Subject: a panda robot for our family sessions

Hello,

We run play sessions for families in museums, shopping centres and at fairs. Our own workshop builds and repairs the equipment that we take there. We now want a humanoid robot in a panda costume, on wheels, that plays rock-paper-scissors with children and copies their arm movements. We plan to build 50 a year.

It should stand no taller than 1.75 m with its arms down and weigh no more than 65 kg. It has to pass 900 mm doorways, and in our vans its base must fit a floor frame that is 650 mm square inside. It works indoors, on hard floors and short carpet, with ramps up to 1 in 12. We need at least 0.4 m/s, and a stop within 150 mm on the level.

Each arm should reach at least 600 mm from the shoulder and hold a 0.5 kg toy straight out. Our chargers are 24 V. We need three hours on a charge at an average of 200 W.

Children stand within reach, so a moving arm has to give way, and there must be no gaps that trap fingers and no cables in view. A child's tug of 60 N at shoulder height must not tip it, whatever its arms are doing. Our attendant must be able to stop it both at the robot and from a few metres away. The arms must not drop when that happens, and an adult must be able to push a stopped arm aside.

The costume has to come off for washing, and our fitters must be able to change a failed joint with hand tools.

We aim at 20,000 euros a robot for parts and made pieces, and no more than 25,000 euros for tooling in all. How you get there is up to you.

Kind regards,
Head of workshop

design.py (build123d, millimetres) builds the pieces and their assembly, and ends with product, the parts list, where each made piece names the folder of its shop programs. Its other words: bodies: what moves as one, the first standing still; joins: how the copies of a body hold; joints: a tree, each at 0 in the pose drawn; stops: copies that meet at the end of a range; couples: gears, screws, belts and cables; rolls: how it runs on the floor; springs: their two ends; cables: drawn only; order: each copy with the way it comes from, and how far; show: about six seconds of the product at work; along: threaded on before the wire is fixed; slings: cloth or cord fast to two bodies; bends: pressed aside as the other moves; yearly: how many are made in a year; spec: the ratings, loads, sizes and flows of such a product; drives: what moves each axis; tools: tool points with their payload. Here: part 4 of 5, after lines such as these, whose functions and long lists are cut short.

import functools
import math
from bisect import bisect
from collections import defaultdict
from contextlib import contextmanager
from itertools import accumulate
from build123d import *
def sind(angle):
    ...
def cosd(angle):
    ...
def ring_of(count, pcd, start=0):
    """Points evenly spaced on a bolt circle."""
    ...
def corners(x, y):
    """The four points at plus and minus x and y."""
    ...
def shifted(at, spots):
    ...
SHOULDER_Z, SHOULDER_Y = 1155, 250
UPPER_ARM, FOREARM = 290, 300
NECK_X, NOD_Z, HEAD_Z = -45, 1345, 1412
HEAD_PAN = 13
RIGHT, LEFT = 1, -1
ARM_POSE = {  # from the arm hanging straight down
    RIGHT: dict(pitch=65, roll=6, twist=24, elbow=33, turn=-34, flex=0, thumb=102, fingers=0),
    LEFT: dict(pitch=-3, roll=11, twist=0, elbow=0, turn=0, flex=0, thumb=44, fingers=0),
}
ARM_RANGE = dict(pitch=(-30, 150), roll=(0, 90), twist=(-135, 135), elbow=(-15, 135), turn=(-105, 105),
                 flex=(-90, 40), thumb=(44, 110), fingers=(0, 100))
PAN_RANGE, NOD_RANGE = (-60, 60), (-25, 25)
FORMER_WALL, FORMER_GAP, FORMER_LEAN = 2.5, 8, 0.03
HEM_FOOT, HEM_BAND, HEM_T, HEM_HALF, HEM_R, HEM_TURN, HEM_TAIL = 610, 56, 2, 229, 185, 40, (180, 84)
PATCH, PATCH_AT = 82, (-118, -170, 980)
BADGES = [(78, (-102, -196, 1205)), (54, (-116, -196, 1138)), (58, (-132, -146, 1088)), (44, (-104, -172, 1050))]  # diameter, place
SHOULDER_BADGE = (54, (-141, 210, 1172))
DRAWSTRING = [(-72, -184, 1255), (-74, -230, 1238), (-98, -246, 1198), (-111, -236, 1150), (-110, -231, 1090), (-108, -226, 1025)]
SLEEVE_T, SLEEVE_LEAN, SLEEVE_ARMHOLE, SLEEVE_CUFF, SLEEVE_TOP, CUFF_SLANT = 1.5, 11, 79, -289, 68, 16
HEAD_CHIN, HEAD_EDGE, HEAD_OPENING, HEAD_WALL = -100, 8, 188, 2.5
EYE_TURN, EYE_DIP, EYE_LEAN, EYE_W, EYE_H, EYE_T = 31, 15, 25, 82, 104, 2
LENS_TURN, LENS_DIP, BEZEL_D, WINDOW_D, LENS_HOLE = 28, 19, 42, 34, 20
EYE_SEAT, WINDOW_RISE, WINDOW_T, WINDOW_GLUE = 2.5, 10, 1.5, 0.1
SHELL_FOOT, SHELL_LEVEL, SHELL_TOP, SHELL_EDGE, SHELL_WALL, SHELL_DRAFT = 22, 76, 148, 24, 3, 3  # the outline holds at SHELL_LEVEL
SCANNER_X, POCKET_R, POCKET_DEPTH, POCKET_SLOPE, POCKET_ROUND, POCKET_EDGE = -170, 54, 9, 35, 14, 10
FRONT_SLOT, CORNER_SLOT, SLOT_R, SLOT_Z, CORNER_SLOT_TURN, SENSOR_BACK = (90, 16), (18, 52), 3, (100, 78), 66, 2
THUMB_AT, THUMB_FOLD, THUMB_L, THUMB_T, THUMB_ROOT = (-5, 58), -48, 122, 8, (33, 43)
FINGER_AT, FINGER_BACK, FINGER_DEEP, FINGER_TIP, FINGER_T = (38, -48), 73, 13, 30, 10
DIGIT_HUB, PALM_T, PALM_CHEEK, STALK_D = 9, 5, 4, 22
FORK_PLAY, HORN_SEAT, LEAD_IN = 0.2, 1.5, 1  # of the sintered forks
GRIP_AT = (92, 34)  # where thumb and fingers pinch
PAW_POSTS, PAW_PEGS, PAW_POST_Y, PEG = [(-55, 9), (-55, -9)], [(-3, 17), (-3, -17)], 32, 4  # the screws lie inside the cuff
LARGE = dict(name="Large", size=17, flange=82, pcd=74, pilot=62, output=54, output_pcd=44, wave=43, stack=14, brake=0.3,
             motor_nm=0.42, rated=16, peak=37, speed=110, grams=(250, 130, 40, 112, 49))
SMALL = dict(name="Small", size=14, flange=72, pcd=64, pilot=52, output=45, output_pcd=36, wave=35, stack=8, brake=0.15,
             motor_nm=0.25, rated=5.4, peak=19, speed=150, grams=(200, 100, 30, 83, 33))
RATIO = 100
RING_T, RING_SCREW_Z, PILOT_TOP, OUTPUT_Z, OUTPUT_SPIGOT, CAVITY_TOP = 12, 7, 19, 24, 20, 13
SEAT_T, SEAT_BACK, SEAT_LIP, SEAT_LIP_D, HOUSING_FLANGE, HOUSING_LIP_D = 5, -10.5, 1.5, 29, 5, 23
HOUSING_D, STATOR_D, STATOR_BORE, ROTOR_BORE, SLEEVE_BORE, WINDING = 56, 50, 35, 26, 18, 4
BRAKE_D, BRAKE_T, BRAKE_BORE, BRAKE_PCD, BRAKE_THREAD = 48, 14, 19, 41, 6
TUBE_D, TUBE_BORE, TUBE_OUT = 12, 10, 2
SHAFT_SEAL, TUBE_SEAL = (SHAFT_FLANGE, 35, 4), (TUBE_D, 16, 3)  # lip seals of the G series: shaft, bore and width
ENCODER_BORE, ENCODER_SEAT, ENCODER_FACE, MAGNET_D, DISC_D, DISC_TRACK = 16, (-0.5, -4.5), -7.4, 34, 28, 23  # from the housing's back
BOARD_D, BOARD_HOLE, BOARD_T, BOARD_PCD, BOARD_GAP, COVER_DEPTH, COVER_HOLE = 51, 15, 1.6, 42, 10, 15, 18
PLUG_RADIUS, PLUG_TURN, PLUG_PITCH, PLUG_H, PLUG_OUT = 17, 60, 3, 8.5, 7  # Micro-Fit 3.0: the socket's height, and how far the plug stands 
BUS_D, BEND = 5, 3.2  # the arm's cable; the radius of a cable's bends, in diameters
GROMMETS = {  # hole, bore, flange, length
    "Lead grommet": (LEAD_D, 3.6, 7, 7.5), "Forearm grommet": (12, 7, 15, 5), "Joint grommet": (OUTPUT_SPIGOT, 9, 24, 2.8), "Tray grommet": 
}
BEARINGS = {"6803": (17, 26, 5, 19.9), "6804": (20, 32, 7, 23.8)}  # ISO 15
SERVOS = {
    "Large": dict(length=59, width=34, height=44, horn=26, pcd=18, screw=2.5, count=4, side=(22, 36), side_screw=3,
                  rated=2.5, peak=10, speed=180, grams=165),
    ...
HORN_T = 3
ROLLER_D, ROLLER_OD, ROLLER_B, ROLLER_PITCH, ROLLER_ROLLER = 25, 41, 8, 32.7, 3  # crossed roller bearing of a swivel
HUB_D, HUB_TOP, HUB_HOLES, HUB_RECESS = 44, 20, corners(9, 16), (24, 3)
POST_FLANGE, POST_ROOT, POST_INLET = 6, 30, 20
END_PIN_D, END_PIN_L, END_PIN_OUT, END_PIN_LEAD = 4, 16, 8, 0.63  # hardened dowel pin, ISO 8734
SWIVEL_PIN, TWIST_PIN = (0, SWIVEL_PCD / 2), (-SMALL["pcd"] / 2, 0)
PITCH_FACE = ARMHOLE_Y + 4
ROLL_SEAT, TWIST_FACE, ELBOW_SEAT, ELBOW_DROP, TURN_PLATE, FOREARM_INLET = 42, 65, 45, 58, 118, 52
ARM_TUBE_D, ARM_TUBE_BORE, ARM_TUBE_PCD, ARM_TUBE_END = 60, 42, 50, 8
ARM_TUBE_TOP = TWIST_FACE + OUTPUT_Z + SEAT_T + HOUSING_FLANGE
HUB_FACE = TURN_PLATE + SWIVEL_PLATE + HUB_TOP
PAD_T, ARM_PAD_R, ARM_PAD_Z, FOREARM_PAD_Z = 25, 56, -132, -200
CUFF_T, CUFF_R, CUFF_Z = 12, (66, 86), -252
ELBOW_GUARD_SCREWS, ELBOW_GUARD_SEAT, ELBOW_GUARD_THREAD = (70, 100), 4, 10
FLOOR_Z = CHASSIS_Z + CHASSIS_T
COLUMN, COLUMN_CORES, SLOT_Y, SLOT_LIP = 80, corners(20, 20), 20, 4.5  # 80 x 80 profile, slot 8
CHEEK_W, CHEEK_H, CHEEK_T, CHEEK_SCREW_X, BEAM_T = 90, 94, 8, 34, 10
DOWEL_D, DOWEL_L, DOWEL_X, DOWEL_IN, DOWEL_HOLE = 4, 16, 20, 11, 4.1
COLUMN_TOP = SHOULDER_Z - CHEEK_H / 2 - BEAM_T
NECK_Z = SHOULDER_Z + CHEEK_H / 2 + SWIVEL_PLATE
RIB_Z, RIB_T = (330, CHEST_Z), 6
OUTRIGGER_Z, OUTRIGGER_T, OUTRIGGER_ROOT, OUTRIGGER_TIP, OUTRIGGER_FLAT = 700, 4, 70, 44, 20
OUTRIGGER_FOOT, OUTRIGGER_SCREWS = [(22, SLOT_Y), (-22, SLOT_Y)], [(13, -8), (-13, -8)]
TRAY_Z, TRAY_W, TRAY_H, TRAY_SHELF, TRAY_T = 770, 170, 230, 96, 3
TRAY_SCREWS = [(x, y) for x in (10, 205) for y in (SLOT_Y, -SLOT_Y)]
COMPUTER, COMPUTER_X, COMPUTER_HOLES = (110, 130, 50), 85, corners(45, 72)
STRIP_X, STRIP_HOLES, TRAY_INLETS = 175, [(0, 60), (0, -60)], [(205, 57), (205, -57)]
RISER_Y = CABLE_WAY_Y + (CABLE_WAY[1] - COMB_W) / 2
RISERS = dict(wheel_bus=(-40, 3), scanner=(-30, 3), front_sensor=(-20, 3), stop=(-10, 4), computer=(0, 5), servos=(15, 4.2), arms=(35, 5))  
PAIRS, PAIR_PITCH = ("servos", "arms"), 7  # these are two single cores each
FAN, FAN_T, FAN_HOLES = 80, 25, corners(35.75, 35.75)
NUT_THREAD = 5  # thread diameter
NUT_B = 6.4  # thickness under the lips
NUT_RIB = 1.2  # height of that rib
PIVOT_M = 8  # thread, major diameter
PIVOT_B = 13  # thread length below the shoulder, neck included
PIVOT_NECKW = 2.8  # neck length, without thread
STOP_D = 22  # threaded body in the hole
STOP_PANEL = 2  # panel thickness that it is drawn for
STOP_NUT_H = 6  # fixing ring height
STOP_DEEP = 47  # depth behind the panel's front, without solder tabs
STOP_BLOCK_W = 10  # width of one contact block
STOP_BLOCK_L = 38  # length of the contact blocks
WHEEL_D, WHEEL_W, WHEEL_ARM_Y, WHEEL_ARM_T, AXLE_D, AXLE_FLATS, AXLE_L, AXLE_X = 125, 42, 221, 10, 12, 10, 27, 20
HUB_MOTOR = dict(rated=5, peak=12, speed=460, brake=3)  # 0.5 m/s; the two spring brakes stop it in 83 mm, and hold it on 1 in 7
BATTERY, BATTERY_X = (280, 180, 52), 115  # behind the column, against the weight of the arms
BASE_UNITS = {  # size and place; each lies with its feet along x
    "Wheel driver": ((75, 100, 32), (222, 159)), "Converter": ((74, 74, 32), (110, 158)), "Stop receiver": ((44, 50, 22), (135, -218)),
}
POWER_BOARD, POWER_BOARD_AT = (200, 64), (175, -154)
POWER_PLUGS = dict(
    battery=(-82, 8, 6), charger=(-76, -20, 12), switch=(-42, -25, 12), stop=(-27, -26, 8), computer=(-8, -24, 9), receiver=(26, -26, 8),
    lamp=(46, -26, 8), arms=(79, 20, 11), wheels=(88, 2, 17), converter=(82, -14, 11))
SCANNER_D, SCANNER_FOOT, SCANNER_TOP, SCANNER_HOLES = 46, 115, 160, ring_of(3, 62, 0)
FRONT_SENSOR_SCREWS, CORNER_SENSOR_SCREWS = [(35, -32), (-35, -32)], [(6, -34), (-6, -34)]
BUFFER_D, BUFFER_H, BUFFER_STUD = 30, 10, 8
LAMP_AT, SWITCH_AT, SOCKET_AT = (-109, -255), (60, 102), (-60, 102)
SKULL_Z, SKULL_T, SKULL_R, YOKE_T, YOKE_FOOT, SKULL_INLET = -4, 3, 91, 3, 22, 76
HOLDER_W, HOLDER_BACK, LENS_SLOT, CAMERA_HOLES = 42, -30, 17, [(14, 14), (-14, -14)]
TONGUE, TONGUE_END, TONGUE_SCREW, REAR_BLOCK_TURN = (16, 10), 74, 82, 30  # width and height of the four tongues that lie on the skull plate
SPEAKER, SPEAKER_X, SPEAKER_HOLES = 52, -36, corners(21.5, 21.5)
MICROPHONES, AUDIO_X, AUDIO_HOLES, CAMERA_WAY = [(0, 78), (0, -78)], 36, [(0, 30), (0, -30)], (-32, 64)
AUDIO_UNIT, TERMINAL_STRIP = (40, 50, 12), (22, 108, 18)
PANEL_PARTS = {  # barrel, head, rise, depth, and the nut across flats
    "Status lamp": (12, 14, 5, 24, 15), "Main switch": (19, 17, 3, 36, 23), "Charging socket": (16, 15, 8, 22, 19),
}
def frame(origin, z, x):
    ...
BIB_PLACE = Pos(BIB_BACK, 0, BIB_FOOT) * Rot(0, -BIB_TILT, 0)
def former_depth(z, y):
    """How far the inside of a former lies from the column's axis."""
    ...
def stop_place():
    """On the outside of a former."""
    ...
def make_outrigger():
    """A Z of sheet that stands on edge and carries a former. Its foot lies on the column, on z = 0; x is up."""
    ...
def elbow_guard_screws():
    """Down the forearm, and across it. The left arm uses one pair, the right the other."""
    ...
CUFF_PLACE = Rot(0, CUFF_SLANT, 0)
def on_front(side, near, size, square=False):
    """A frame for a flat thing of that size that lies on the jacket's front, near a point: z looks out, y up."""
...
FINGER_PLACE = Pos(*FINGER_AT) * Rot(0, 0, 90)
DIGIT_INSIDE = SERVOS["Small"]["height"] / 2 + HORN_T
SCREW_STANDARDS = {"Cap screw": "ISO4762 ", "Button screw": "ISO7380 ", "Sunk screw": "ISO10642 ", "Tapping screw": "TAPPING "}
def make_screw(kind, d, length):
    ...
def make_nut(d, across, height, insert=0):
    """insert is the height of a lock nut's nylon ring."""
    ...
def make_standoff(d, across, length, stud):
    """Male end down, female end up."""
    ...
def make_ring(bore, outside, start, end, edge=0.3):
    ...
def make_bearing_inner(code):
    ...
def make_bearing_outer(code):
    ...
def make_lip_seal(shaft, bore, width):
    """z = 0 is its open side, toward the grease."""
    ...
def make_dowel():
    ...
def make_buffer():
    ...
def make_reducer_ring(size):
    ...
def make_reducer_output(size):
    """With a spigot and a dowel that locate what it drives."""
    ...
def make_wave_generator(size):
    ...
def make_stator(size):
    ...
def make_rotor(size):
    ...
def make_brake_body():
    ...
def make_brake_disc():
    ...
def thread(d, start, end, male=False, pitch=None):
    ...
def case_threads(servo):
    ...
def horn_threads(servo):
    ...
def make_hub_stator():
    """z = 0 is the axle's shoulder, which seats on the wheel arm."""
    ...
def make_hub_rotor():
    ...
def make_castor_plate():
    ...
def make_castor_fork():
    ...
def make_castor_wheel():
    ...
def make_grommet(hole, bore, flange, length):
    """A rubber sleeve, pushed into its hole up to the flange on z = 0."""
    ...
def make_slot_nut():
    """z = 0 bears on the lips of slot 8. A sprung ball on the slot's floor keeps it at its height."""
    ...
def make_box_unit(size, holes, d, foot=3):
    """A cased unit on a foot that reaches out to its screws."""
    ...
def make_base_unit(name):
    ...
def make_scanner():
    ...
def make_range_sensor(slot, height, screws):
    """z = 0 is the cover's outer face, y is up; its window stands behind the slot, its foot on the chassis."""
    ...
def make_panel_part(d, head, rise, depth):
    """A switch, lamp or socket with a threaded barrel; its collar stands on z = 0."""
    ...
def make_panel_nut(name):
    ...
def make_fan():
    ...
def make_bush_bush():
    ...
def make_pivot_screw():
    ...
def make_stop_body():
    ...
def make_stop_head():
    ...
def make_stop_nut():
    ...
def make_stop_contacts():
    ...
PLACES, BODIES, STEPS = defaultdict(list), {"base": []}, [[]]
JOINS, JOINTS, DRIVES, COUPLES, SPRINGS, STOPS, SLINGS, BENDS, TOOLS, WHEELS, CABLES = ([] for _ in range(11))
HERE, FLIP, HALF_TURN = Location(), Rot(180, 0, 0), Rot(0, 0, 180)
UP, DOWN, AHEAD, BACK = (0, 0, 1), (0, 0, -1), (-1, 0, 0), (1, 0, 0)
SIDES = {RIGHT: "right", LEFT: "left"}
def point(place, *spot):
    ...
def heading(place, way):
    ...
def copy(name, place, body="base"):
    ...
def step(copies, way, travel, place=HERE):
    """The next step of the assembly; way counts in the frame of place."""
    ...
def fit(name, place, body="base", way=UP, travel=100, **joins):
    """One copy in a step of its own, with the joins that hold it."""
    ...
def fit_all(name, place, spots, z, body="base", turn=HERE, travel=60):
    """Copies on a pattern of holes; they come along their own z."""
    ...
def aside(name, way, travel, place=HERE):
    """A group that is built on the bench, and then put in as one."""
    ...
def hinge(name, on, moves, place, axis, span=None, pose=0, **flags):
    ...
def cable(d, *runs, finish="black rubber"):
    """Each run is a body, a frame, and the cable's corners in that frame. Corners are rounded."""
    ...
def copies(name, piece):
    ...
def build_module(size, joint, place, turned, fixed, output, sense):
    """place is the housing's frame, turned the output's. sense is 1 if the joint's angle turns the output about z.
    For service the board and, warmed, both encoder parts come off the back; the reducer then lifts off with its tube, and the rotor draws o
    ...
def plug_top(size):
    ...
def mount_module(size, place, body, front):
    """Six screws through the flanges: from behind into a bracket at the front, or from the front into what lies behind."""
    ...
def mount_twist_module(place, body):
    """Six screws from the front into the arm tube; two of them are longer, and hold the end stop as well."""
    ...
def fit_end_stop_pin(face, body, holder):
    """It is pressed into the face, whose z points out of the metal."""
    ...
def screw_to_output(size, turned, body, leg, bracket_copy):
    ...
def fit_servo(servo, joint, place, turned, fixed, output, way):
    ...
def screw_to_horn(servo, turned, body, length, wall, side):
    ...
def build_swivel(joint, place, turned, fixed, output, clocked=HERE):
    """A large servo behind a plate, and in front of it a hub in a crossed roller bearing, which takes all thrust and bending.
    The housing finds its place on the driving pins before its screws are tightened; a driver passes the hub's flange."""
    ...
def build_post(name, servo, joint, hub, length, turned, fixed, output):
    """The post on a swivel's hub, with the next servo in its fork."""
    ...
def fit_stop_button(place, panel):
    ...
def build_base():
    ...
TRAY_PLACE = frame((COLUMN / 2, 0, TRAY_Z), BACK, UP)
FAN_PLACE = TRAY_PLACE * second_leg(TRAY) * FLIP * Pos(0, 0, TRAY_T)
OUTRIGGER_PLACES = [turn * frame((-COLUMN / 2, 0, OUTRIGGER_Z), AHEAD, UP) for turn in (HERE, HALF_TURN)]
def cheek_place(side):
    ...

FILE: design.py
def build_frame():
    for place, spots in [(place, OUTRIGGER_FOOT) for place in OUTRIGGER_PLACES] + [(TRAY_PLACE, TRAY_SCREWS)]:
        for x, y in sorted(spots):
            step([copy("Slot nut", place * Pos(x, y, -SLOT_LIP))], UP, 450)
    for place in OUTRIGGER_PLACES:
        fit("Outrigger", place)
        fit_all("Button screw M5x12", place, OUTRIGGER_FOOT, OUTRIGGER_T)
    with aside("tray", BACK, 100):
        tray = fit("Electronics tray", TRAY_PLACE)
        for spot in TRAY_INLETS:
            fit("Tray grommet", TRAY_PLACE * Pos(*spot, TRAY_T), press=[tray])
        fit("Fan", FAN_PLACE)
        fit_all("Cap screw M4x35", FAN_PLACE, FAN_HOLES, FAN_T)
        fit_all("Lock nut M4", FAN_PLACE, FAN_HOLES, -TRAY_T, turn=FLIP, travel=12)
        for name, x, holes in (("Computer", COMPUTER_X, COMPUTER_HOLES), ("Terminal strip", STRIP_X, STRIP_HOLES)):
            fit(name, TRAY_PLACE * Pos(x, 0, TRAY_T), travel=120)
            fit_all("Cap screw M3x6", TRAY_PLACE * Pos(x, 0), holes, TRAY_T + 3, travel=120)
    fit_all("Button screw M5x12", TRAY_PLACE, TRAY_SCREWS, TRAY_T, travel=120)
    beam = Pos(0, 0, COLUMN_TOP)
    with aside("shoulder frame", UP, 50):
        fit("Shoulder beam", beam)
        for side, name in SIDES.items():
            with aside(name + " cheek", UP, 30):
                cheek = fit("Shoulder cheek", cheek_place(side))
                for x, y in corners(DOWEL_X, CHEEK_H / 2 - DOWEL_IN):
                    fit("Dowel", cheek_place(side) * frame((x, y, -CHEEK_T / 2), (0, y, 0), BACK), travel=20, press=[cheek])
        fit_all("Cap screw M4x20", beam, cheek_screws(), 0, turn=FLIP)
    fit_all("Cap screw M8x25", beam, COLUMN_CORES, BEAM_T, travel=120)
    for side, name in SIDES.items():
        arm = arm_frames(side)
        with aside(name + " pitch module", (0, side, 0), 120):
            build_module(LARGE, name + " shoulder pitch", arm["pitch module"], arm["pitch output"], "base", name + " shoulder", side)
        mount_module(LARGE, arm["pitch module"], "base", front=False)


# ---------------------------------------------------------------- arms
@functools.cache
def arm_frames(side):
    """The links' frames, with z up the hanging arm, but the paw's along the wrist's axis; and the frames of the drives, with z toward their outputs."""
    angle, out = ARM_POSE[side], (0, side, 0)
    shoulder = Pos(0, side * SHOULDER_Y, SHOULDER_Z) * Rot(0, angle["pitch"], 0)
    yoke = shoulder * Rot(side * angle["roll"], 0, 0)
    upper = yoke * Rot(0, 0, side * angle["twist"])
    elbow = upper * Pos(0, 0, -UPPER_ARM) * Rot(0, angle["elbow"], 0)
    forearm = elbow * Rot(0, 0, side * angle["turn"])
    paw = forearm * frame((0, 0, -FOREARM), (0, 1, 0), DOWN) * Rot(0, 0, angle["flex"])
    in_bracket = lambda place, spec: place * second_leg(spec) * FLIP * Pos(0, 0, -RING_T)
    pitch_bracket = shoulder * frame((0, side * (PITCH_FACE - SHOULDER_Y), 0), out, AHEAD)
    elbow_bracket = upper * frame((0, 0, ELBOW_DROP - UPPER_ARM), DOWN, out)
    forearm_bracket = elbow * frame((0, side * FOREARM_BRACKET["rise"], 0), (0, -side, 0), DOWN)
    twist = frame((0, 0, -TWIST_FACE - OUTPUT_Z), UP, BACK)
    return {
        "shoulder": shoulder, "yoke": yoke, "upper arm": upper, "elbow": elbow, "forearm": forearm, "paw": paw,
        "pitch module": cheek_place(side) * Rot(0, 0, 30) * Pos(0, 0, SEAT_T + HOUSING_FLANGE),
        "pitch output": pitch_bracket * Pos(0, 0, -OUTPUT_Z), "pitch bracket": pitch_bracket,
        "roll module": in_bracket(pitch_bracket, PITCH_BRACKET), "roll output": yoke * frame((RING_T - ROLL_SEAT, 0, 0), AHEAD, DOWN),
        "roll bracket": yoke * frame((-ROLL_BRACKET["rise"], 0, 0), BACK, DOWN), "twist module": upper * twist, "twist output": yoke * twist,
        "elbow bracket": elbow_bracket, "elbow module": in_bracket(elbow_bracket, ELBOW_BRACKET),
        "elbow output": elbow * frame((0, side * (ELBOW_SEAT - RING_T), 0), out, DOWN), "forearm bracket": forearm_bracket,
        "swivel": forearm_bracket * forearm_swivel(), "hub": forearm * frame((0, 0, HUB_TOP - HUB_FACE), DOWN, BACK),
    }

def build_paw(side):
    name, paw, angle, small = SIDES[side], arm_frames(side)["paw"], ARM_POSE[side], SERVOS["Small"]
    body, thumb, fingers = name + " paw", name + " thumb", name + " fingers"
    thumb_place, finger_place = paw * THUMB_PLACE * Rot(0, 0, angle["thumb"]), paw * FINGER_PLACE * Rot(0, 0, -angle["fingers"])
    with aside(body, BACK, 100, paw):
        fit("Palm", paw, body)
        for digit, place, turned, way in ((thumb, THUMB_PLACE, thumb_place, 1), (fingers, FINGER_PLACE, finger_place, -1)):
            fit_servo("Small", digit, paw * place, turned, body, digit, (0, way, 0))
            fit_all("Cap screw M2x10", paw * place * Rot(90 * way, 0, 0), [(x, 0) for x in small["side"]], small["width"] / 2 + PALM_T, body, travel=14)
        fit("Thumb tip", thumb_place, thumb, travel=20, glue=[fit("Thumb", thumb_place, thumb, BACK)])
        for face in (1, -1):
            screw_to_horn("Small", thumb_place, thumb, 8, FORK_PLAY + PALM_CHEEK, face)
            place = finger_place * FINGER_PLACE.inverse() * Pos(0, 0, DIGIT_INSIDE if face > 0 else -DIGIT_INSIDE - FINGER_T)
            fit("Finger tip", place, fingers, (0, 0, face), 20, glue=[fit("Finger", place, fingers, (0, 0, face), 40)])
            screw_to_horn("Small", finger_place, fingers, 14, FINGER_T, face)
    for face, shell, turn in ((1, "Paw shell A", HERE), (-1, "Paw shell B", FLIP)):
        screw_to_horn("Medium", paw, body, 8, FORK_PLAY + PALM_CHEEK, face)
        fit(shell, paw, body, (0, 0, face))
        fit_all("Tapping screw 2.9x9.5", paw, PAW_POSTS, face * (PAW_POST_Y + 3), body, turn)
    hinge(name + " wrist", name + " forearm", body, paw, UP, ARM_RANGE["flex"], angle["flex"])
    hinge(thumb, body, thumb, paw * THUMB_PLACE, UP, ARM_RANGE["thumb"], angle["thumb"])
    hinge(fingers, body, fingers, paw * FINGER_PLACE, DOWN, ARM_RANGE["fingers"], angle["fingers"])
    TOOLS.append({"on": f"Palm-{len(PLACES['Palm'])}", "at": point(paw, *GRIP_AT, 0), "payload_kg": 0.5})


def build_arm(side):
    name, at, angle = SIDES[side], arm_frames(side), ARM_POSE[side]
    shoulder, yoke, upper, elbow, forearm = (f"{name} {link}" for link in ("shoulder", "yoke", "upper arm", "elbow link", "forearm"))
    pitch, roll, twist, bend, turn = (f"{name} {axis}" for axis in ("shoulder pitch", "shoulder roll", "arm twist", "elbow", "forearm twist"))
    hinge(pitch, "base", shoulder, at["shoulder"], (0, 1, 0), ARM_RANGE["pitch"], angle["pitch"])
    hinge(roll, shoulder, yoke, at["yoke"], (side, 0, 0), ARM_RANGE["roll"], angle["roll"])
    hinge(twist, yoke, upper, at["twist module"], (0, 0, side), ARM_RANGE["twist"], angle["twist"])
    hinge(bend, upper, elbow, at["elbow"], (0, 1, 0), ARM_RANGE["elbow"], angle["elbow"])
    hinge(turn, elbow, forearm, at["hub"], (0, 0, -side), ARM_RANGE["turn"], angle["turn"])
    pitch_bracket = fit("Pitch bracket", at["pitch bracket"], shoulder, travel=60)
    screw_to_output(LARGE, at["pitch output"], shoulder, PITCH_BRACKET["t"], pitch_bracket)
    with aside(name + " roll module", DOWN, 150, at["roll module"]):
        build_module(LARGE, roll, at["roll module"], at["roll output"], shoulder, yoke, -side)
    mount_module(LARGE, at["roll module"], shoulder, front=True)
    with aside(name + " arm", UP, 60, at["roll output"]):
        tube = fit("Arm tube", at["upper arm"] * Pos(0, 0, -ARM_TUBE_TOP), upper)
        fit("Elbow bracket", at["elbow bracket"], upper)
        fit_all("Cap screw M3x12", at["elbow bracket"], ring_of(6, ARM_TUBE_PCD, 30), ELBOW_BRACKET["t"], upper, travel=120)
        with aside(name + " twist module", UP, 90, at["twist module"]):
            build_module(SMALL, twist, at["twist module"], at["twist output"], upper, yoke, -side)
        mount_twist_module(at["twist module"], upper)
        with aside(name + " roll bracket", AHEAD, 100, at["roll bracket"]):
            roll_bracket = fit("Roll bracket", at["roll bracket"], yoke)
            fit_end_stop_pin(at["twist output"] * Pos(*TWIST_PIN, OUTPUT_Z) * FLIP, yoke, roll_bracket)
        screw_to_output(SMALL, at["twist output"], yoke, ROLL_BRACKET["t"], roll_bracket)
        with aside(name + " elbow module", DOWN, 120, at["elbow module"]):
            build_module(SMALL, bend, at["elbow module"], at["elbow output"], upper, elbow, side)
        mount_module(SMALL, at["elbow module"], upper, front=True)
        with aside(forearm, UP, 60, at["elbow output"]):
            forearm_bracket = fit("Forearm bracket", at["forearm bracket"], elbow)
            fit("Forearm grommet", at["forearm bracket"] * Pos(FOREARM_INLET, 0) * FLIP, elbow, press=[forearm_bracket])
            build_swivel(turn, at["swivel"], at["hub"], elbow, forearm, HALF_TURN if side == RIGHT else HERE)  # the pin lies ahead
            build_post("Forearm spar", "Medium", name + " wrist", at["hub"], FOREARM - HUB_FACE, at["paw"], forearm, name + " paw")
            spar = f"Forearm spar-{len(PLACES['Forearm spar'])}"
            build_paw(side)
        screw_to_output(SMALL, at["elbow output"], elbow, FOREARM_BRACKET["t"], forearm_bracket)
    screw_to_output(LARGE, at["roll output"], yoke, ROLL_BRACKET["t"], roll_bracket)
    fit("Elbow guard", at["elbow"], elbow, BACK, 130)
    for down, y in elbow_guard_screws():
        if y * side > 0:
            fit("Cap screw M3x12", at["elbow"] * frame((FOREARM_BRACKET["width"] / 2 + ELBOW_GUARD_SEAT, y, -down), BACK, UP), elbow, travel=60)
    pads, cuffs = [], []
    for half in (HERE, HALF_TURN):
        fit("Arm pad", at["upper arm"] * Pos(0, 0, ARM_PAD_Z) * half, upper, AHEAD, glue=[tube])
        pads.append(fit("Forearm pad", at["forearm"] * Pos(0, 0, FOREARM_PAD_Z) * half, forearm, AHEAD, 120, glue=[spar]))
        cuffs.append(fit("Cuff pad", at["forearm"] * Pos(0, 0, CUFF_Z) * half, forearm, AHEAD, 120))
    front = fit("Forearm front", at["forearm"], forearm, AHEAD, 120, glue=[pads[0], cuffs[0]])
    fit("Forearm back", at["forearm"], forearm, BACK, 120, glue=[pads[1], cuffs[1]], sew=[front])
    ring = fit("Sleeve ring", at["yoke"] * Pos(0, 0, -TWIST_FACE), yoke, BACK, 150, glue=[roll_bracket])
    worn = at["yoke"] * Rot(-side * SLEEVE_LEAN, 0, 0) * CUFF_PLACE
    cloth = fit(name.capitalize() + " sleeve", worn, yoke, DOWN, 700, glue=[ring])
    BENDS.append([cloth, pitch_bracket])
    return cloth


# ---------------------------------------------------------------- neck and head
NECK_PLACE = Pos(NECK_X, 0, NECK_Z)
PAN_PLACE = NECK_PLACE * Rot(0, 0, HEAD_PAN)
NOD_PLACE = PAN_PLACE * frame((0, 0, NOD_Z - NECK_Z), (0, 1, 0), UP)
HEAD_PLACE = PAN_PLACE * Pos(0, 0, HEAD_Z - NECK_Z)


def build_neck():
    hinge("neck pan", "base", "neck", NECK_PLACE, UP, PAN_RANGE, HEAD_PAN)
    hinge("neck nod", "neck", "head", NOD_PLACE, DOWN, NOD_RANGE)
    with aside("neck", UP, 80):
        fit("Neck plate", NECK_PLACE)
        build_swivel("neck pan", NECK_PLACE, PAN_PLACE, "base", "neck")
        build_post("Neck post", "Large", "neck nod", PAN_PLACE, NOD_Z - NECK_Z - HUB_TOP, NOD_PLACE, "neck", "head")
        for side, turn in ((1, HERE), (-1, FLIP)):
            fit("Head yoke", NOD_PLACE * turn * Pos(0, 0, SERVOS["Large"]["height"] / 2 + HORN_T), "head")
            screw_to_horn("Large", NOD_PLACE, "head", 8, YOKE_T, side)
    fit_all("Cap screw M4x16", HERE, cheek_screws(), NECK_Z)


def camera_place(side):
    return HEAD_PLACE * on_head(side * LENS_TURN, LENS_DIP) * Pos(0, 0, HOLDER_BACK)


def build_head():
    top = SKULL_Z + SKULL_T
    with aside("skull", UP, 60):
        plate = fit("Skull plate", HEAD_PLACE, "head")
        fit("Joint grommet", HEAD_PLACE * Pos(SKULL_INLET, 0, top), "head", press=[plate])
        for name, x, holes, foot in (("Speaker", SPEAKER_X, SPEAKER_HOLES, 2), ("Audio unit", AUDIO_X, AUDIO_HOLES, 3)):
            fit(name, HEAD_PLACE * Pos(x, 0, top), "head")
            fit_all("Cap screw M3x6", HEAD_PLACE * Pos(x, 0), holes, top + foot, "head")
        for spot in MICROPHONES:
            fit("Microphone", HEAD_PLACE * Pos(*spot, SKULL_Z), "head", glue=[plate])
    fit_all("Cap screw M3x6", HEAD_PLACE, yoke_screws(), top, "head")
    with aside("head", UP, 160):
        shell = fit("Head shell", HEAD_PLACE, "head")
        for side, name in SIDES.items():
            front, rear = HEAD_PLACE * Rot(0, 0, -side * LENS_TURN), HEAD_PLACE * Rot(0, 0, 180 - side * REAR_BLOCK_TURN)
            with aside(name + " camera", DOWN, 60):
                JOINS.append([fit("Camera holder", front, "head"), shell, "glue"])
                fit("Camera", camera_place(side), "head", (0, -1, 0))
                fit_all("Tapping screw 2.2x6.5", camera_place(side), CAMERA_HOLES, -1.6, "head", FLIP)
            through_neck(front)
            fit("Shell block", rear, "head", glue=[shell])
            through_neck(rear)
            eye = HEAD_PLACE * on_head(side * LENS_TURN, LENS_DIP) * Pos(0, 0, EYE_SEAT)
            patch_copy = fit(name.capitalize() + " eye patch", HEAD_PLACE, "head", heading(Rot(0, 0, -side * EYE_TURN), AHEAD), glue=[shell])
            fit("Eye window", eye * Pos(0, 0, WINDOW_GLUE), "head", glue=[patch_copy])
            fit("Eye bezel", eye, "head", glue=[patch_copy])
            fit(name.capitalize() + " ear", HEAD_PLACE * ear_place(side), "head", glue=[shell])
        fit("Face bar", HEAD_PLACE, "head", AHEAD, glue=[shell])
    fit_all("Tapping screw 2.9x9.5", HEAD_PLACE, skull_screws(), SKULL_Z, "head", FLIP, 115)


def through_neck(place):
    """The last step's copies come up through the head's opening, and then move out to the wall."""
    STEPS[-1][-1] = {"put": STEPS[-1][-1]["put"], "path": [[reach * v for v in heading(place, way)] for reach, way in ((HEAD_OPENING / 2, BACK), (160, DOWN))]}


# ---------------------------------------------------------------- formers and costume
def build_body():
    """The plush comes off: it holds on the formers by hook-and-loop tape, and opens at a zip down each side."""
    leg_plush, chest_plush = [], []
    for half, outrigger, end in zip((HERE, HALF_TURN), OUTRIGGER_PLACES, ("front", "back")):
        with aside(end + " former", (-1, 0, 0.45), 260, half):
            leg = fit("Leg former" if end == "front" else "Back former", half)
            fit("Leg rib", half * Pos(0, 0, RIB_Z[0]), way=BACK, travel=250, glue=[leg])
            rib_copy = fit("Chest rib", half * Pos(0, 0, RIB_Z[1]), way=BACK, travel=250, glue=[leg])
            former = fit("Chest former", half, way=AHEAD, travel=200, glue=[rib_copy])
            if end == "back":
                fit_stop_button(half * stop_place(), FORMER_WALL + 0.15)
        fit_all("Button screw M4x10", outrigger, OUTRIGGER_SCREWS, former_depth(OUTRIGGER_Z, 0) - COLUMN / 2 + FORMER_WALL)
        leg_plush.append(fit("Leg plush", half, way=AHEAD, travel=260, glue=[leg], sew=leg_plush))
        chest_plush.append(fit("Chest plush", half, way=AHEAD, travel=200, glue=[former], sew=chest_plush))
    return fit("Belly plush", BIB_PLACE, way=heading(BIB_PLACE.inverse(), AHEAD), travel=300, sew=[leg_plush[0], chest_plush[0]])


def dress(bib, sleeves):
    """The jacket is sewn on the bench and pulled on; a press stud holds it to the belly, and the badges are pinned."""
    back = fit("Jacket back", HERE, way=BACK, travel=260)
    fronts = {side: fit(name.capitalize() + " front", HERE, way=AHEAD, travel=260, sew=[back]) for side, name in SIDES.items()}
    JOINS.append([fronts[LEFT], bib, "sew"])
    for side, name in SIDES.items():
        JOINS.append([fronts[side], sleeves[side], "sew"])
        SLINGS.append([fronts[side], "base", name + " yoke"])
    fit("Front lining", HERE, way=AHEAD, travel=260, sew=[fronts[RIGHT]])
    fit("Hem band", Pos(0, 0, HEM_FOOT), way=DOWN, travel=60, sew=[back, *fronts.values()])
    fit("Patch", on_front(LEFT, PATCH_AT, PATCH, square=True), travel=30, sew=[fronts[LEFT]])
    for side, (d, spot) in [(LEFT, badge) for badge in BADGES] + [(RIGHT, SHOULDER_BADGE)]:
        fit(f"Badge {d}", on_front(side, spot, d), travel=30, sew=[fronts[side]])
    fit("Hood", HERE, way=BACK, travel=260, sew=[back, *fronts.values()])
    cable(4, ("base", HERE, *DRAWSTRING), finish="white fabric")  # the hood's drawstring
    BENDS.append([fit("Kerchief", HERE, way=AHEAD, travel=260, sew=["Chest plush-1"]), "Head shell-1"])


# ---------------------------------------------------------------- cables
LEADS = {1: "red rubber", -1: "black rubber"}  # a pair of single cores
LOOP_R = BEND * BUS_D


def wire(d, *spots):
    cable(d, ("base", HERE, *spots))


def pair(d, across, *spots):
    """Two single cores side by side; across leads from their middle to the red one, at the start."""
    spots, offsets = [Vector(spot) for spot in spots], []
    ways, offset = [(b - a).normalized() for a, b in zip(spots, spots[1:])], Vector(across)
    for before, after in zip(ways[:1] + ways, ways + ways[-1:]):
        mitre = (before + after).normalized()
        offsets.append(offset - before * (offset.dot(mitre) / before.dot(mitre)))
        offset -= mitre * (2 * offset.dot(mitre))
    for k, finish in LEADS.items():
        cable(d, ("base", HERE, *[tuple(spot + offset * k) for spot, offset in zip(spots, offsets)]), finish=finish)


def by_plug(size, k, out, across, behind):
    """A point in a module's frame: toward bus plug k from the axis, across that and away from the other plug, and behind the plug's top."""
    return (out * cosd(PLUG_TURN) - across * sind(PLUG_TURN), k * (out * sind(PLUG_TURN) + across * cosd(PLUG_TURN)), plug_top(size) - behind)


def plug(size, k, behind=0):
    return by_plug(size, k, PLUG_RADIUS, 0, behind)


def loop(size, k):
    """From a plug once round, flat behind the cover, and into the hollow shaft. The loop takes up the joint's twist."""
    r, lead = LOOP_R, 112
    turn = [(0.58 * r, 2 * r + 0.2), (2 * r + 0.2, 2 * r + 0.2), (2 * r + 0.2, 0), (0, 0)]
    return [plug(size, k), plug(size, k, r), *[by_plug(size, k, u * cosd(lead) + v * sind(lead), u * sind(lead) - v * cosd(lead), r) for u, v in turn]]


def drop(size, k):
    """The same, hanging in the arm's tube."""
    return [plug(size, k), plug(size, k, 42), by_plug(size, k, -31, 0, 42), by_plug(size, k, 0, 0, 0)]


def wire_arm(side):
    name, at, first = SIDES[side], arm_frames(side), -side
    shoulder, yoke, upper, elbow, forearm = (f"{name} {link}" for link in ("shoulder", "yoke", "upper arm", "elbow link", "forearm"))
    out = lambda *spots: [(x, side * y, z) for x, y, z in spots]
    into = lambda size, k, behind: (plug(size, k, behind), plug(size, k))
    through = (0, 0, OUTPUT_Z)
    cable(BUS_D, ("base", HERE, *out((52, 48, 956), (52, 57, 975), (0, 57, 975), (0, 47, 1104))), ("base", at["pitch module"], *into(LARGE, first, 26)))
    cable(BUS_D, ("base", at["pitch module"], *loop(LARGE, -first)), (shoulder, at["pitch output"], through),
          (shoulder, at["shoulder"], *out((0, -54, 0))), (shoulder, at["roll module"], (-30, 8, plug_top(LARGE) - 26), *into(LARGE, 1, 22)))
    cable(BUS_D, (shoulder, at["roll module"], *loop(LARGE, -1)), (yoke, at["roll output"], through),
          (yoke, at["yoke"], *out((-74, 0, 0), (-68, 35, -20), (-38, 42, -40), (0, 0, -38))), (yoke, at["twist output"], through),
          (upper, at["twist module"], *drop(SMALL, 1)[::-1]))
    lane = (at["upper arm"].inverse() * at["elbow module"] * Pos(*plug(SMALL, 1))).position.X
    cable(BUS_D, (upper, at["twist module"], *into(SMALL, -1, 32)[::-1]), (upper, at["upper arm"], *out((lane / 2, -6, -222), (lane / 2, -6, -250), (lane, -64, -250))),
          (upper, at["elbow module"], *into(SMALL, 1, 17)))
    cable(4, (upper, at["elbow module"], *loop(SMALL, -1)), (elbow, at["elbow output"], through),
          (elbow, at["elbow"], *out((0, 74, 0), (0, 74, -FOREARM_INLET), (0, 30, -FOREARM_INLET), (0, 30, -74))))
    inlet = -HUB_FACE - POST_INLET  # the loops in forearm, paw and neck hold the slack for each joint's whole range
    cable(3, (elbow, at["elbow"], *out((17, 8, -84), (44, 8, -84), (46, 8, -138), (40, -36, -150))),
          (forearm, at["forearm"], *out((66, -34, inlet + 4), (64, 0, inlet), (0, 0, inlet), (0, 0, -268))))
    for y, z, slack, end in ((1, 9, [(-38, 28), (-36, 50)], THUMB_AT), (-1, -9, [(-16, -44), (4, -62)], FINGER_AT)):
        cable(3, (forearm, at["paw"], (-4, 14 * y, z), (-4, 25 * y, z)), (name + " paw", at["paw"], *[(*spot, z) for spot in slack], (end[0] - 9.4, end[1] - 3.4, z)))


def wire_head():
    hub, top = AUDIO_X - AUDIO_UNIT[0] / 2, SKULL_Z + SKULL_T + 7
    wire(3, (60, 20, 945), (78, 20, 945), (74, 64, 975), (-4, 64, 975), (-4, 74, 1090), (-12, 62, 1112), (-30, 26, 1120), (-45, 34, 1166), (-45, 17, 1166))
    cable(3, ("base", HERE, (-36, -17, 1192), (-36, -30, 1192), (-12, -52, 1194), (-12, -52, 1232)),
          ("neck", PAN_PLACE, (52, -36, 30), (56, 0, HUB_TOP + POST_INLET), (0, 0, HUB_TOP + POST_INLET), (0, 0, NOD_Z - NECK_Z - 42)))
    cable(4, ("base", HERE, (80, -40, 910), (80, -64, 975), (-4, -64, 975), (-4, -76, 1090), (17, -60, 1112), (34, -56, 1150), (14, -52, 1196), (22, -48, 1244), (34, 44, 1256)),
          ("neck", PAN_PLACE, (50, 45, 100)),
          ("head", HEAD_PLACE, (56, -30, -66), (SKULL_INLET, 0, -40), (SKULL_INLET, 0, top + 4), (AUDIO_X + AUDIO_UNIT[0] / 2, 0, top + 4)))
    for side in SIDES:
        cable(3, ("head", camera_place(side), (0, -8, -1.6), (0, -8, -30)),
              ("head", HEAD_PLACE, (CAMERA_WAY[0], side * CAMERA_WAY[1], -18), (CAMERA_WAY[0], side * CAMERA_WAY[1], top + 4),
               (-4, side * 36, top + 4), (-2, side * 20, top), (hub, side * 20, top)))
    for k, finish in LEADS.items():
        level = top + 3.5 + 0.6 * k
        for x, y in MICROPHONES:
            lane = math.copysign(12, y)
            cable(1, ("head", HEAD_PLACE, (x - k, y, SKULL_Z + 5), (x - k, y, level), (6, lane, level), (hub, lane, level)), finish=finish)
        cable(1.5, ("head", HEAD_PLACE, (SPEAKER_X + 18, 3 * k, top + 2), (hub, 3 * k, top + 2)), finish=finish)


def into_panel(name):
    return [point(panel_places()[name], 0, 0, -PANEL_PARTS[name][3] - behind) for behind in (15, 0)]


def wire_base():
    def socket(name, *heights):
        x, y, rise = POWER_PLUGS[name]
        return [(*shifted(POWER_BOARD_AT, [(x, y)])[0], z) for z in (FLOOR_Z + BOARD_GAP + BOARD_T + rise, *heights)]

    def riser(name, side, *heights):
        return [(RISERS[name][0], side * RISER_Y, z) for z in heights]

    def to_strip(side):
        return [(55.5, side * RISER_Y, 900), (55.5, side * RISER_Y, TRAY_Z + STRIP_X), (55.5, side * TERMINAL_STRIP[1] / 2, TRAY_Z + STRIP_X)]

    lids, half = FLOOR_Z + BASE_UNITS["Wheel driver"][0][2], PAIR_PITCH / 2
    x, y, z = socket("battery")[0]
    pair(6.5, (0, 5.5, 0), (x - 21, y, z), (5, y, z), (5, -BATTERY[1] / 2, z))
    pair(RISERS["arms"][1], (0, half, 0), *socket("arms", 127), (125, -134, 127), (85, -134, 111), (35, -134, 111), *riser("arms", LEFT, 111, 850), *to_strip(LEFT))
    pair(RISERS["servos"][1], (0, half, 0), (73, 148, 96), (15, 148, 96), *riser("servos", RIGHT, 96, 850), *to_strip(RIGHT))
    pair(3.6, (-2.8, 0, 0), *socket("wheels", 137), (236, -122, 137), (236, 135, 137), (236, 135, lids))
    pair(3.6, (-2.5, 0, 0), *socket("converter", 137), (195, -135, 137), (195, 138, 137), (130, 148, 137), (130, 148, lids))
    wire(4, *socket("charger", 125), (125, -199, 125), (285, -199, 118), (285, -118, 102), *into_panel("Charging socket"))
    wire(4, *socket("switch", 118), (155, -191, 118), (278, -191, 120), (278, -100, 120), (260, -30, 116), *into_panel("Main switch"))
    wire(4, *socket("receiver", 111), (180, -216, 111), (140, -218, 111), (140, -218, FLOOR_Z + BASE_UNITS["Stop receiver"][0][2]))
    contacts = [(STOP_BLOCK_W / 2, -STOP_BLOCK_L / 2 - more, 8 - STOP_DEEP) for more in (40, 0)]  # the lead hangs slack, and lets the back come off
    cable(RISERS["stop"][1], ("base", HERE, *socket("stop", 112), (122, -163, 112), (-10, -163, 112), *riser("stop", LEFT, 112, 760), (-10, -124, 810),
                              (110, -124, 810), (125, -100, 660), (140, -50, 660)), ("base", HALF_TURN * stop_place(), *contacts))
    wire(RISERS["computer"][1], *socket("computer", 121), (135, -154, 121), (0, -152, 113), *riser("computer", LEFT, 113, 680), (0, -112, 715), (68, -112, 745),
         (68, -40, 760), (68, -40, 800))
    wire(3, (182, 130, lids), (182, 130, 118), (-40, 138, 118), *riser("wheel_bus", RIGHT, 118, 660), (-40, 112, 690), (60, 112, 725), (60, 50, 760), (60, 50, 800))
    wire(3, (SCANNER_X + 26, 0, 125), (-120, 0, 125), (-105, 72, 110), (-30, 72, 110), *riser("scanner", RIGHT, 110, 660), (-30, 84, 690), (70, 84, 700),
         (70, 35, 750), (70, 35, 800))
    wire(3, point(sensor_place(), -25, 0, -26), (-204, 25, 100), (-198, 62, 100), (-130, 70, 100), (-100, 130, 104), (-20, 130, 104), *riser("front_sensor", RIGHT, 104, 620),
         (-20, 74, 650), (80, 72, 680), (80, 20, 745), (80, 20, 800))
    wire(4, (78, 0, 910), (78, 0, 945), (60, 0, 945))
    for k, finish in LEADS.items():  # the fan, and the status lamp
        (x, y, z), lane, lamp = socket("lamp")[0], -204 - k, (LAMP_AT[0] + k, LAMP_AT[1])
        cable(1.3, ("base", HERE, (94 + k, 40, 1015), (94 + k, 95, 1015), (94 + k, 95, 945), (80 + k, 36 - k, 945), (60, 36 - k, 945)), finish=finish)
        cable(1.3, ("base", HERE, (x + k, y, z), (x + k, y, 103), (x + k, lane, 103), (lamp[0], lane, 103), (*lamp, 103),
                    (*lamp, SHELL_TOP - PANEL_PARTS["Status lamp"][3])), finish=finish)
    axle_end = WHEEL_ARM_Y + WHEEL_ARM_T - AXLE_L
    for side, name in SIDES.items():
        inside = side * (axle_end - 20)
        lane = [(AXLE_X, inside, 127), (190, 182, 127), (190, 182, lids)] if side == RIGHT else [
            (AXLE_X, inside, 124), (-54, -172, 124), (-54, 165, 124), (190, 163, 127), (190, 163, lids)]
        cable(6, (name + " wheel arm", HERE, (AXLE_X, side * axle_end, WHEEL_D / 2), (AXLE_X, inside, WHEEL_D / 2)), ("base", HERE, *lane))
        cable(3, ("base", sensor_place(side), (0, 20, -26), (0, 20, -50)), ("base", HERE, *[(x, side * y, 100) for x, y in ((-265, 190), (-272, 120), (-272, 48))]))


build_base()
build_frame()
build_neck()
belly_plush = build_body()
build_head()
dress(belly_plush, {side: build_arm(side) for side in SIDES})
for arm_side in SIDES:
    wire_arm(arm_side)
wire_head()
wire_base()


# ================================================================ what the pieces are made of, and what is bought
ALU, SHEET_ALU, STEEL = "aluminium 6061-T6", "aluminium 5052-H32", "mild steel S235"
BLACK, WHITE, TEAL, CREAM, YELLOW = "#17171a", "#ecebe6", "#148c96", "#e8e4cf", "#e6be50"
MADE = [  # material, finish, pieces
    (STEEL, "black paint", ["Chassis"]),
    ("steel DC01", "zinc steel", ["Battery strap"]),
    ("spring steel", "spring steel", ["Wheel spring"]),
    ("stainless steel 303", "stainless steel", ["Large shaft", "Small shaft"]),
    ("stainless steel 304", "stainless steel", ["Large cable tube", "Small cable tube", "Swivel clamp"]),
    ("aluminium 6063-T6", "aluminium", ["Column"]),
    (ALU, "aluminium", ["Deck", "Deck post", "Wheel arm", "Pivot block", "Shoulder beam", "Shoulder cheek", "Neck plate", "Spring seat", "Arm tube",
                        "Large seat", "Small seat", "Large housing", "Small housing", "Large rotor sleeve", "Small rotor sleeve",
                        "Swivel housing", "Swivel hub", "Eye bezel"]),
    (SHEET_ALU, "aluminium", ["Pitch bracket", "Roll bracket", "Elbow bracket", "Forearm bracket", "Head yoke", "Skull plate", "Electronics tray", "Outrigger"]),
    ("FR4", "green plastic", ["Driver board", "Power board"]),
    ("ABS", WHITE + " plastic", ["Base cover", "Cover post", "Battery stop", "Leg former", "Back former", "Chest former", "Leg rib", "Chest rib"]),
    ("PA6", WHITE + " paint", ["Head shell"]),
    ("acrylic", "#b9bfca plastic", ["Eye window"]),
    ("PA12", BLACK + " plastic", ["Left ear", "Right ear", "Left eye patch", "Right eye patch", "Face bar", "Module cover", "Camera holder", "Shell block", "Neck post",
                                  "Forearm spar", "Palm", "Elbow guard"]),
    ("PA12", "#2c2c31 plastic", ["Paw shell A", "Paw shell B", "Thumb", "Finger"]),
    ("rubber NBR", "#2c2c31 rubber", ["Thumb tip", "Finger tip", "Bump stop"]),
    ("foam", BLACK + " foam", ["Arm pad", "Forearm pad", "Cuff pad", "Sleeve ring", "Strap pad", "Cable comb"]),
    ("fabric", BLACK + " fabric", ["Leg plush", "Chest plush", "Forearm front", "Forearm back"]),
    ("fabric", WHITE + " fabric", ["Belly plush"]),
    ("fabric", TEAL + " fabric", ["Jacket back", "Left front", "Right front"]),
    ("fabric", CREAM + " fabric", ["Hood", "Left sleeve", "Right sleeve", "Front lining"]),
    ("fabric", YELLOW + " fabric", ["Hem band"]),
    ("fabric", "#e08a2c fabric", ["Patch"]),
    ("fabric", "#828291 fabric", ["Kerchief"]),
    (STEEL, "black paint", ["Ballast"]),
    (ALU, "aluminium", ["Twist stop"]),
]
PIECES = {name: {"folder": name.lower().replace(" ", "_"), "material": material, "finish": finish} for material, finish, names in MADE for name in names}


def buy(name, what, finish="steel", material="steel", grams=None, threads=None):
    PIECES[name] = {"bought": what, "finish": finish, "material": material} | ({"grams": grams} if grams else {}) | ({"threads": threads} if threads else {})


def buy_unit(name, what, grams, threads=None, finish="black plastic"):
    """A cased unit; its material is that of its case."""
    buy(name, what, finish, {"aluminium": ALU, "steel": "stainless steel"}.get(finish, "ABS"), grams, threads)


for name in PLACES:
    kind, _, size = name.rpartition(" ")
    if kind in SCREW_STANDARDS:
        PIECES[name] = {"bought": SCREW_STANDARDS[kind] + size}
PIECES |= {f"Bearing {code} {ring} ring": {"bought": "BEARING " + code} for code in BEARINGS for ring in ("inner", "outer")}
PIECES |= {f"Lock nut M{d}": {"bought": f"ISO10511 M{d}"} for d in (4, 6, 12)} | {"Dowel": {"bought": f"ISO2338 {DOWEL_D}x{DOWEL_L}"}}
STANDOFFS = {"Standoff M3x10": (3, 5.5, BOARD_GAP, 6), "Standoff M3x40": (3, 5.5, SCANNER_FOOT - FLOOR_Z, 6),
             "Lid prop": (5, 8, SHELL_TOP - SHELL_WALL - BUFFER_H - FLOOR_Z, 8)}
for name, (d, _, length, stud) in STANDOFFS.items():
    buy(name, f"male-female hexagon standoff M{d} x {length:g} + {stud}", *(("brass", "brass C360") if d == 3 else ("aluminium", ALU)),
        threads=[thread(d, (0, 0, 0), (0, 0, -stud), male=True), thread(d, (0, 0, length), (0, 0, length - min(length - 2, 10)))])
for size in (LARGE, SMALL):
    kind, grams = size["name"], size["grams"]
    reducer = f"strain wave reducer, flat hollow unit size {size['size']}, {RATIO}:1, with crossed roller bearing and seal"
    motor = f"frameless torque motor {STATOR_D} x {size['stack']}, bore {ROTOR_BORE}, {size['motor_nm']} N m, run at 24 V"
    buy(kind + " reducer ring", reducer, grams=grams[0])
    buy(kind + " reducer output", reducer, grams=grams[1],
        threads=[thread(3, (x, y, OUTPUT_Z), (x, y, OUTPUT_Z - 10)) for x, y in ring_of(6, size["output_pcd"], 30)])
    buy(kind + " wave generator", reducer, grams=grams[2])
    buy(kind + " stator", motor, "copper", grams=grams[3])
    buy(kind + " rotor", motor, grams=grams[4])
    for part, weight in (("body", 95), ("disc", 12)):
        buy(f"{kind} brake {part}", f"thin spring-applied brake {BRAKE_D} x {BRAKE_T} with its own flange, 24 V 5 W, {size['brake']} N m", "blackened steel", grams=weight)
for servo, spec in SERVOS.items():
    what = f"CAN bus servo 12 V, {spec['peak']} N m peak, steel gears, two horns, absolute encoder, switchable terminator"
    buy_unit(servo + " servo", what, round(0.9 * spec["grams"]), case_threads(servo))
    buy(servo + " servo output", what, "aluminium", ALU, round(0.1 * spec["grams"]), horn_threads(servo))
for name, seal in (("Shaft seal", SHAFT_SEAL), ("Tube seal", TUBE_SEAL)):
    buy(name, "lip seal G {} x {} x {}, NBR".format(*seal), "black rubber", "rubber NBR")
for ring, grams in (("outer", 29), ("inner", 21)):
    buy(f"Roller bearing {ring} ring", f"crossed roller bearing {ROLLER_D} x {ROLLER_OD} x {ROLLER_B}, split outer ring, 3.83 kN", material="bearing steel 100Cr6", grams=grams)
buy("Lid buffer", f"rubber buffer {BUFFER_D} x {BUFFER_H} with a stud M5 x {BUFFER_STUD}", "black rubber", "rubber", 14, [thread(5, (0, 0, 0), (0, 0, -BUFFER_STUD), male=True)])
for name, (hole, bore, _, _) in GROMMETS.items():
    buy(name, f"sleeve grommet for a hole of {hole}, bore {bore}", "black rubber", "rubber")
buy("End stop pin", f"hardened dowel pin {END_PIN_D} m6 x {END_PIN_L}, steel, ISO 8734", "ground steel", "hardened steel, 60 HRC", 1.58)
buy("Wave washer", "wave washer 21.5 x 25.6 for bearing 6803", material="spring steel")
buy("Rotor encoder ring", f"magnetic encoder ring {MAGNET_D} x {ENCODER_BORE} on an aluminium hub, 10 pole pairs", "aluminium", ALU, 9)
buy("Output encoder disc", f"reflective code disc {DISC_D} x {TUBE_D} on an aluminium hub, absolute, 17 bit", "aluminium", ALU, 2)
WHEEL_MOTOR = f"hub motor 24 V 100 W with encoder and spring-applied brake of {HUB_MOTOR['brake']} N m, {WHEEL_D} tyre"
buy("Hub motor stator", WHEEL_MOTOR, grams=1350, threads=[thread(AXLE_D, (0, 0, -8), (0, 0, -AXLE_L), male=True)])
buy("Hub motor wheel", WHEEL_MOTOR, "black rubber", "rubber", 1000)
for name, finish, material, grams in (("plate", "zinc steel", "steel", 86), ("fork", "zinc steel", "steel", 93), ("wheel", "grey rubber", "rubber", 33)):
    buy("Castor " + name, "swivel castor 50, plate 60 x 60", finish, material, grams)
buy("Pivot bush", "flanged composite bush 10 x 12 x 12, flange 18", "tin-plated steel", "mild steel strip with sintered bronze and PTFE lining", 4.17)
buy("Shoulder screw", "shoulder screw 10 x 16, M8, ISO 7379, 12.9", "blackened steel", "alloy steel 12.9", 24.1,
    [thread(PIVOT_M, (0, 0, -PIVOT_NECKW), (0, 0, -PIVOT_B), male=True)])
buy("Slot nut", "T-slot nut for profile, slot 8, M5, drop-in with ball, steel", "zinc steel", grams=14.3, threads=[thread(NUT_THREAD, (0, 0, NUT_RIB), (0, 0, -NUT_B))])
buy_unit("Battery", "lithium-ion battery 24 V 30 Ah, 60 A (100 A for 5 s), with protection board and thermistor", 4600, finish="blue plastic")
buy_unit("Wheel driver", "two-channel hub motor driver 24 V 2 x 10 A, with two brake outputs, CAN", 320, finish="aluminium")
buy_unit("Converter", "DC converter 24 V to 12 V 25 A, current limited", 300, finish="aluminium")
buy_unit("Stop receiver", "radio emergency stop receiver 24 V 2 W, two safety contacts that open without the handset's signal", 60)
buy_unit("Computer", "vision computer 24 V 40 W with four CAN ports, USB, digital and analogue ports and wireless link", 750, finish="aluminium")
buy_unit("Terminal strip", "terminal strip, 12 poles, 41 A, six of them with blade fuses", 90)
buy_unit("Fan", "fan 80 x 25, 12 V 2 W", 80)
buy_unit("Laser scanner", "laser scanner 360 degrees, 5 V 2 W, USB", 140)

buy_unit("Front range sensor", "depth sensor bar 5 V 2 W, USB", 75)
buy_unit("Corner range sensor", "range and drop sensor 5 V 0.3 W", 25)
buy_unit("Camera", "board camera, 100 degrees, 5 V 1 W, USB", 20)
buy_unit("Speaker", "speaker 52, 4 ohm 5 W", 95)
buy_unit("Audio unit", "USB hub with sound card and 2 W amplifier, 5 V", 30)
buy_unit("Microphone", "electret microphone 9.7", 1)
STOP = "emergency stop button 22 mm, 40 mm head, twist release, 2 NC"
buy("Stop body", STOP, "black plastic", "pa6", 14, [thread(STOP_D, (0, 0, -13), (0, 0, -0.5), male=True, pitch=1.5)])
buy("Stop head", STOP, "red plastic", "pa6", 14)
buy("Stop nut", STOP, "grey plastic", "pa6", 4, [thread(STOP_D, (0, 0, -STOP_PANEL - STOP_NUT_H), (0, 0, -STOP_PANEL), pitch=1.5)])
buy("Stop contacts", STOP, "grey plastic", "pa6", 28)
for name, what, finish, grams in (("Status lamp", "signal lamp 12, 24 V 20 mA", "#202428 plastic", 8),
                                  ("Main switch", "latching push switch 19, 24 V 5 A", "steel", 25),
                                  ("Charging socket", "keyed circular socket 16, three shrouded female contacts, 7 A", "steel", 15)):
    d = PANEL_PARTS[name][0]
    buy_unit(name, what, grams, [thread(d, (0, 0, 0), (0, 0, -12), male=True, pitch=1)], finish)
    buy(name + " nut", f"panel nut M{d} x 1", threads=[thread(d, (0, 0, 0), (0, 0, 3), pitch=1)])
for (d, _), colour in zip(BADGES, (WHITE, "#d8c8a8", "#cfd6d8", "#d9d2c0")):
    buy_unit(f"Badge {d}", f"button badge {d}", d // 7, finish=colour + " plastic")


def pose(seconds, **moves):
    """A step of the show. It takes longer than its seconds where a paw would pass the drivers' speed limit."""
    return {"move": {joint.replace("_", " "): value for joint, value in moves.items()}, "seconds": seconds}


SHOW = [
    pose(1.2, roll=250, neck_pan=-25, right_thumb=-58, right_shoulder_roll=8),
    pose(0.5, right_shoulder_pitch=-25, right_elbow=22, neck_nod=6),
    pose(0.4, right_shoulder_pitch=-10, right_elbow=-10, neck_nod=0),
    pose(0.4, right_shoulder_pitch=-25, right_elbow=22, neck_nod=6),
    pose(0.7, right_shoulder_pitch=5, right_elbow=-15, right_fingers=95, right_arm_twist=-20, neck_nod=0),
    pose(0.7, right_thumb=0, right_forearm_twist=70, right_wrist=-25),
    pose(1.3, left_shoulder_roll=29, left_shoulder_pitch=24, left_arm_twist=20, left_elbow=48, left_thumb=60, left_fingers=95, neck_pan=15),
    pose(0.7, left_arm_twist=-25, left_elbow=30, left_forearm_twist=50, left_wrist=-30),
    pose(0.7, left_arm_twist=20, left_elbow=48, left_forearm_twist=-30, left_wrist=20),
]

if __name__ == "__main__":
    assembly = Compound(children=[
        *copies("Chassis", make_chassis()),  # Chassis
        *copies("Ballast", make_ballast()),  # Ballast
        *copies("Castor plate", make_castor_plate()),  # Castor plate
        *copies("Castor fork", make_castor_fork()),  # Castor fork
        *copies("Castor wheel", make_castor_wheel()),  # Castor wheel
        *copies("Button screw M6x16", make_screw("Button screw", 6, 16)),  # Button screw M6x16
        *copies("Lock nut M6", make_nut(6, 10, 5.2, 1.8)),  # Lock nut M6
        *copies("Pivot block", make_pivot_block()),  # Pivot block
        *copies("Cap screw M6x16", make_screw("Cap screw", 6, 16)),  # Cap screw M6x16
        *copies("Bump stop", make_bump_stop()),  # Bump stop
        *copies("Wheel arm", make_wheel_arm()),  # Wheel arm
        *copies("Pivot bush", make_bush_bush()),  # Pivot bush
        *copies("Hub motor stator", make_hub_stator()),  # Hub motor stator
        *copies("Hub motor wheel", make_hub_rotor()),  # Hub motor wheel
        *copies("Lock nut M12", make_nut(AXLE_D, 18, 10.8, 3.6)),  # Lock nut M12
        *copies("Spring seat", make_spring_seat()),  # Spring seat
        *copies("Cap screw M5x16", make_screw("Cap screw", 5, 16)),  # Cap screw M5x16
        *copies("Shoulder screw", make_pivot_screw()),  # Shoulder screw
        *copies("Wheel spring", make_wheel_spring()),  # Wheel spring
        *copies("Deck post", make_deck_post()),  # Deck post
        *copies("Battery stop", make_battery_stop()),  # Battery stop
        *copies("Cap screw M4x20", make_screw("Cap screw", 4, 20)),  # Cap screw M4x20
        *copies("Battery", make_box_unit(BATTERY, [], 4)),  # Battery
        *copies("Battery strap", make_battery_strap()),  # Battery strap
        *copies("Strap pad", make_strap_pad()),  # Strap pad
        *copies("Cap screw M4x8", make_screw("Cap screw", 4, 8)),  # Cap screw M4x8
        *copies("Wheel driver", make_base_unit("Wheel driver")),  # Wheel driver
        *copies("Converter", make_base_unit("Converter")),  # Converter
        *copies("Stop receiver", make_base_unit("Stop receiver")),  # Stop receiver
        *copies("Standoff M3x10", make_standoff(*STANDOFFS["Standoff M3x10"])),  # Standoff M3x10
        *copies("Power board", make_power_board()),  # Power board
        *copies("Cap screw M3x6", make_screw("Cap screw", 3, 6)),  # Cap screw M3x6
        *copies("Standoff M3x40", make_standoff(*STANDOFFS["Standoff M3x40"])),  # Standoff M3x40
        *copies("Laser scanner", make_scanner()),  # Laser scanner
        *copies("Cap screw M3x8", make_screw("Cap screw", 3, 8)),  # Cap screw M3x8
        *copies("Front range sensor", make_range_sensor(FRONT_SLOT, SLOT_Z[0], FRONT_SENSOR_SCREWS)),  # Front range sensor
        *copies("Corner range sensor", make_range_sensor(CORNER_SLOT, SLOT_Z[1], CORNER_SENSOR_SCREWS)),  # Corner range sensor
        *copies("Deck", make_deck()),  # Deck
        *copies("Cable comb", make_cable_comb()),  # Cable comb
        *copies("Column", make_column()),  # Column
        *copies("Sunk screw M8x25", make_screw("Sunk screw", 8, 25)),  # Sunk screw M8x25
        *copies("Button screw M6x20", make_screw("Button screw", 6, 20)),  # Button screw M6x20
        *copies("Lid prop", make_standoff(*STANDOFFS["Lid prop"])),  # Lid prop
        *copies("Lid buffer", make_buffer()),  # Lid buffer
        *copies("Base cover", make_base_cover()),  # Base cover
        *copies("Cover post", make_cover_post()),  # Cover post
        *copies("Status lamp", make_panel_part(*PANEL_PARTS["Status lamp"][:4])),  # Status lamp
        *copies("Status lamp nut", make_panel_nut("Status lamp")),  # Status lamp nut
        *copies("Stop body", make_stop_body()),  # Stop body
        *copies("Stop head", make_stop_head()),  # Stop head
        *copies("Stop nut", make_stop_nut()),  # Stop nut
        *copies("Stop contacts", make_stop_contacts()),  # Stop contacts
        *copies("Button screw M4x10", make_screw("Button screw", 4, 10)),  # Button screw M4x10
        *copies("Main switch", make_panel_part(*PANEL_PARTS["Main switch"][:4])),  # Main switch
        *copies("Main switch nut", make_panel_nut("Main switch")),  # Main switch nut
        *copies("Charging socket", make_panel_part(*PANEL_PARTS["Charging socket"][:4])),  # Charging socket
        *copies("Charging socket nut", make_panel_nut("Charging socket")),  # Charging socket nut
        *copies("Slot nut", make_slot_nut()),  # Slot nut
        *copies("Outrigger", make_outrigger()),  # Outrigger
        *copies("Electronics tray", make_electronics_tray()),  # Electronics tray
        *copies("Tray grommet", make_grommet(*GROMMETS["Tray grommet"])),  # Tray grommet
        *copies("Fan", make_fan()),  # Fan
        *copies("Cap screw M4x35", make_screw("Cap screw", 4, 35)),  # Cap screw M4x35
        *copies("Lock nut M4", make_nut(4, 7, 3.2, 1.8)),  # Lock nut M4
        *copies("Computer", make_box_unit(COMPUTER, COMPUTER_HOLES, 3)),  # Computer
        *copies("Terminal strip", make_box_unit(TERMINAL_STRIP, STRIP_HOLES, 3)),  # Terminal strip
        *copies("Button screw M5x12", make_screw("Button screw", 5, 12)),  # Button screw M5x12
        *copies("Shoulder beam", make_shoulder_beam()),  # Shoulder beam
        *copies("Shoulder cheek", make_shoulder_cheek()),  # Shoulder cheek
        *copies("Dowel", make_dowel()),  # Dowel
        *copies("Cap screw M8x25", make_screw("Cap screw", 8, 25)),  # Cap screw M8x25
        *copies("Large housing", make_large_housing()),  # Large housing
        *copies("Lead grommet", make_grommet(*GROMMETS["Lead grommet"])),  # Lead grommet
        *copies("Large stator", make_stator(LARGE)),  # Large stator
        *copies("Wave washer", make_ring(21.5, 25.6, 0, 0.6, 0.1)),  # Wave washer
        *copies("Large seat", make_large_seat()),  # Large seat
        *copies("Shaft seal", make_lip_seal(*SHAFT_SEAL)),  # Shaft seal
        *copies("Bearing 6804 outer ring", make_bearing_outer("6804")),  # Bearing 6804 outer ring
        *copies("Bearing 6804 inner ring", make_bearing_inner("6804")),  # Bearing 6804 inner ring
        *copies("Large shaft", make_large_shaft()),  # Large shaft
        *copies("Tube seal", make_lip_seal(*TUBE_SEAL)),  # Tube seal
        *copies("Large brake body", make_brake_body()),  # Large brake body
        *copies("Large brake disc", make_brake_disc()),  # Large brake disc
        *copies("Cap screw M2.5x16", make_screw("Cap screw", 2.5, 16)),  # Cap screw M2.5x16
        *copies("Large rotor sleeve", make_large_rotor_sleeve()),  # Large rotor sleeve
        *copies("Large rotor", make_rotor(LARGE)),  # Large rotor
        *copies("Bearing 6803 outer ring", make_bearing_outer("6803")),  # Bearing 6803 outer ring
        *copies("Bearing 6803 inner ring", make_bearing_inner("6803")),  # Bearing 6803 inner ring
        *copies("Large wave generator", make_wave_generator(LARGE)),  # Large wave generator
        *copies("Cap screw M2.5x6", make_screw("Cap screw", 2.5, 6)),  # Cap screw M2.5x6
        *copies("Large reducer ring", make_reducer_ring(LARGE)),  # Large reducer ring
        *copies("Large reducer output", make_reducer_output(LARGE)),  # Large reducer output
        *copies("Cap screw M3x16", make_screw("Cap screw", 3, 16)),  # Cap screw M3x16
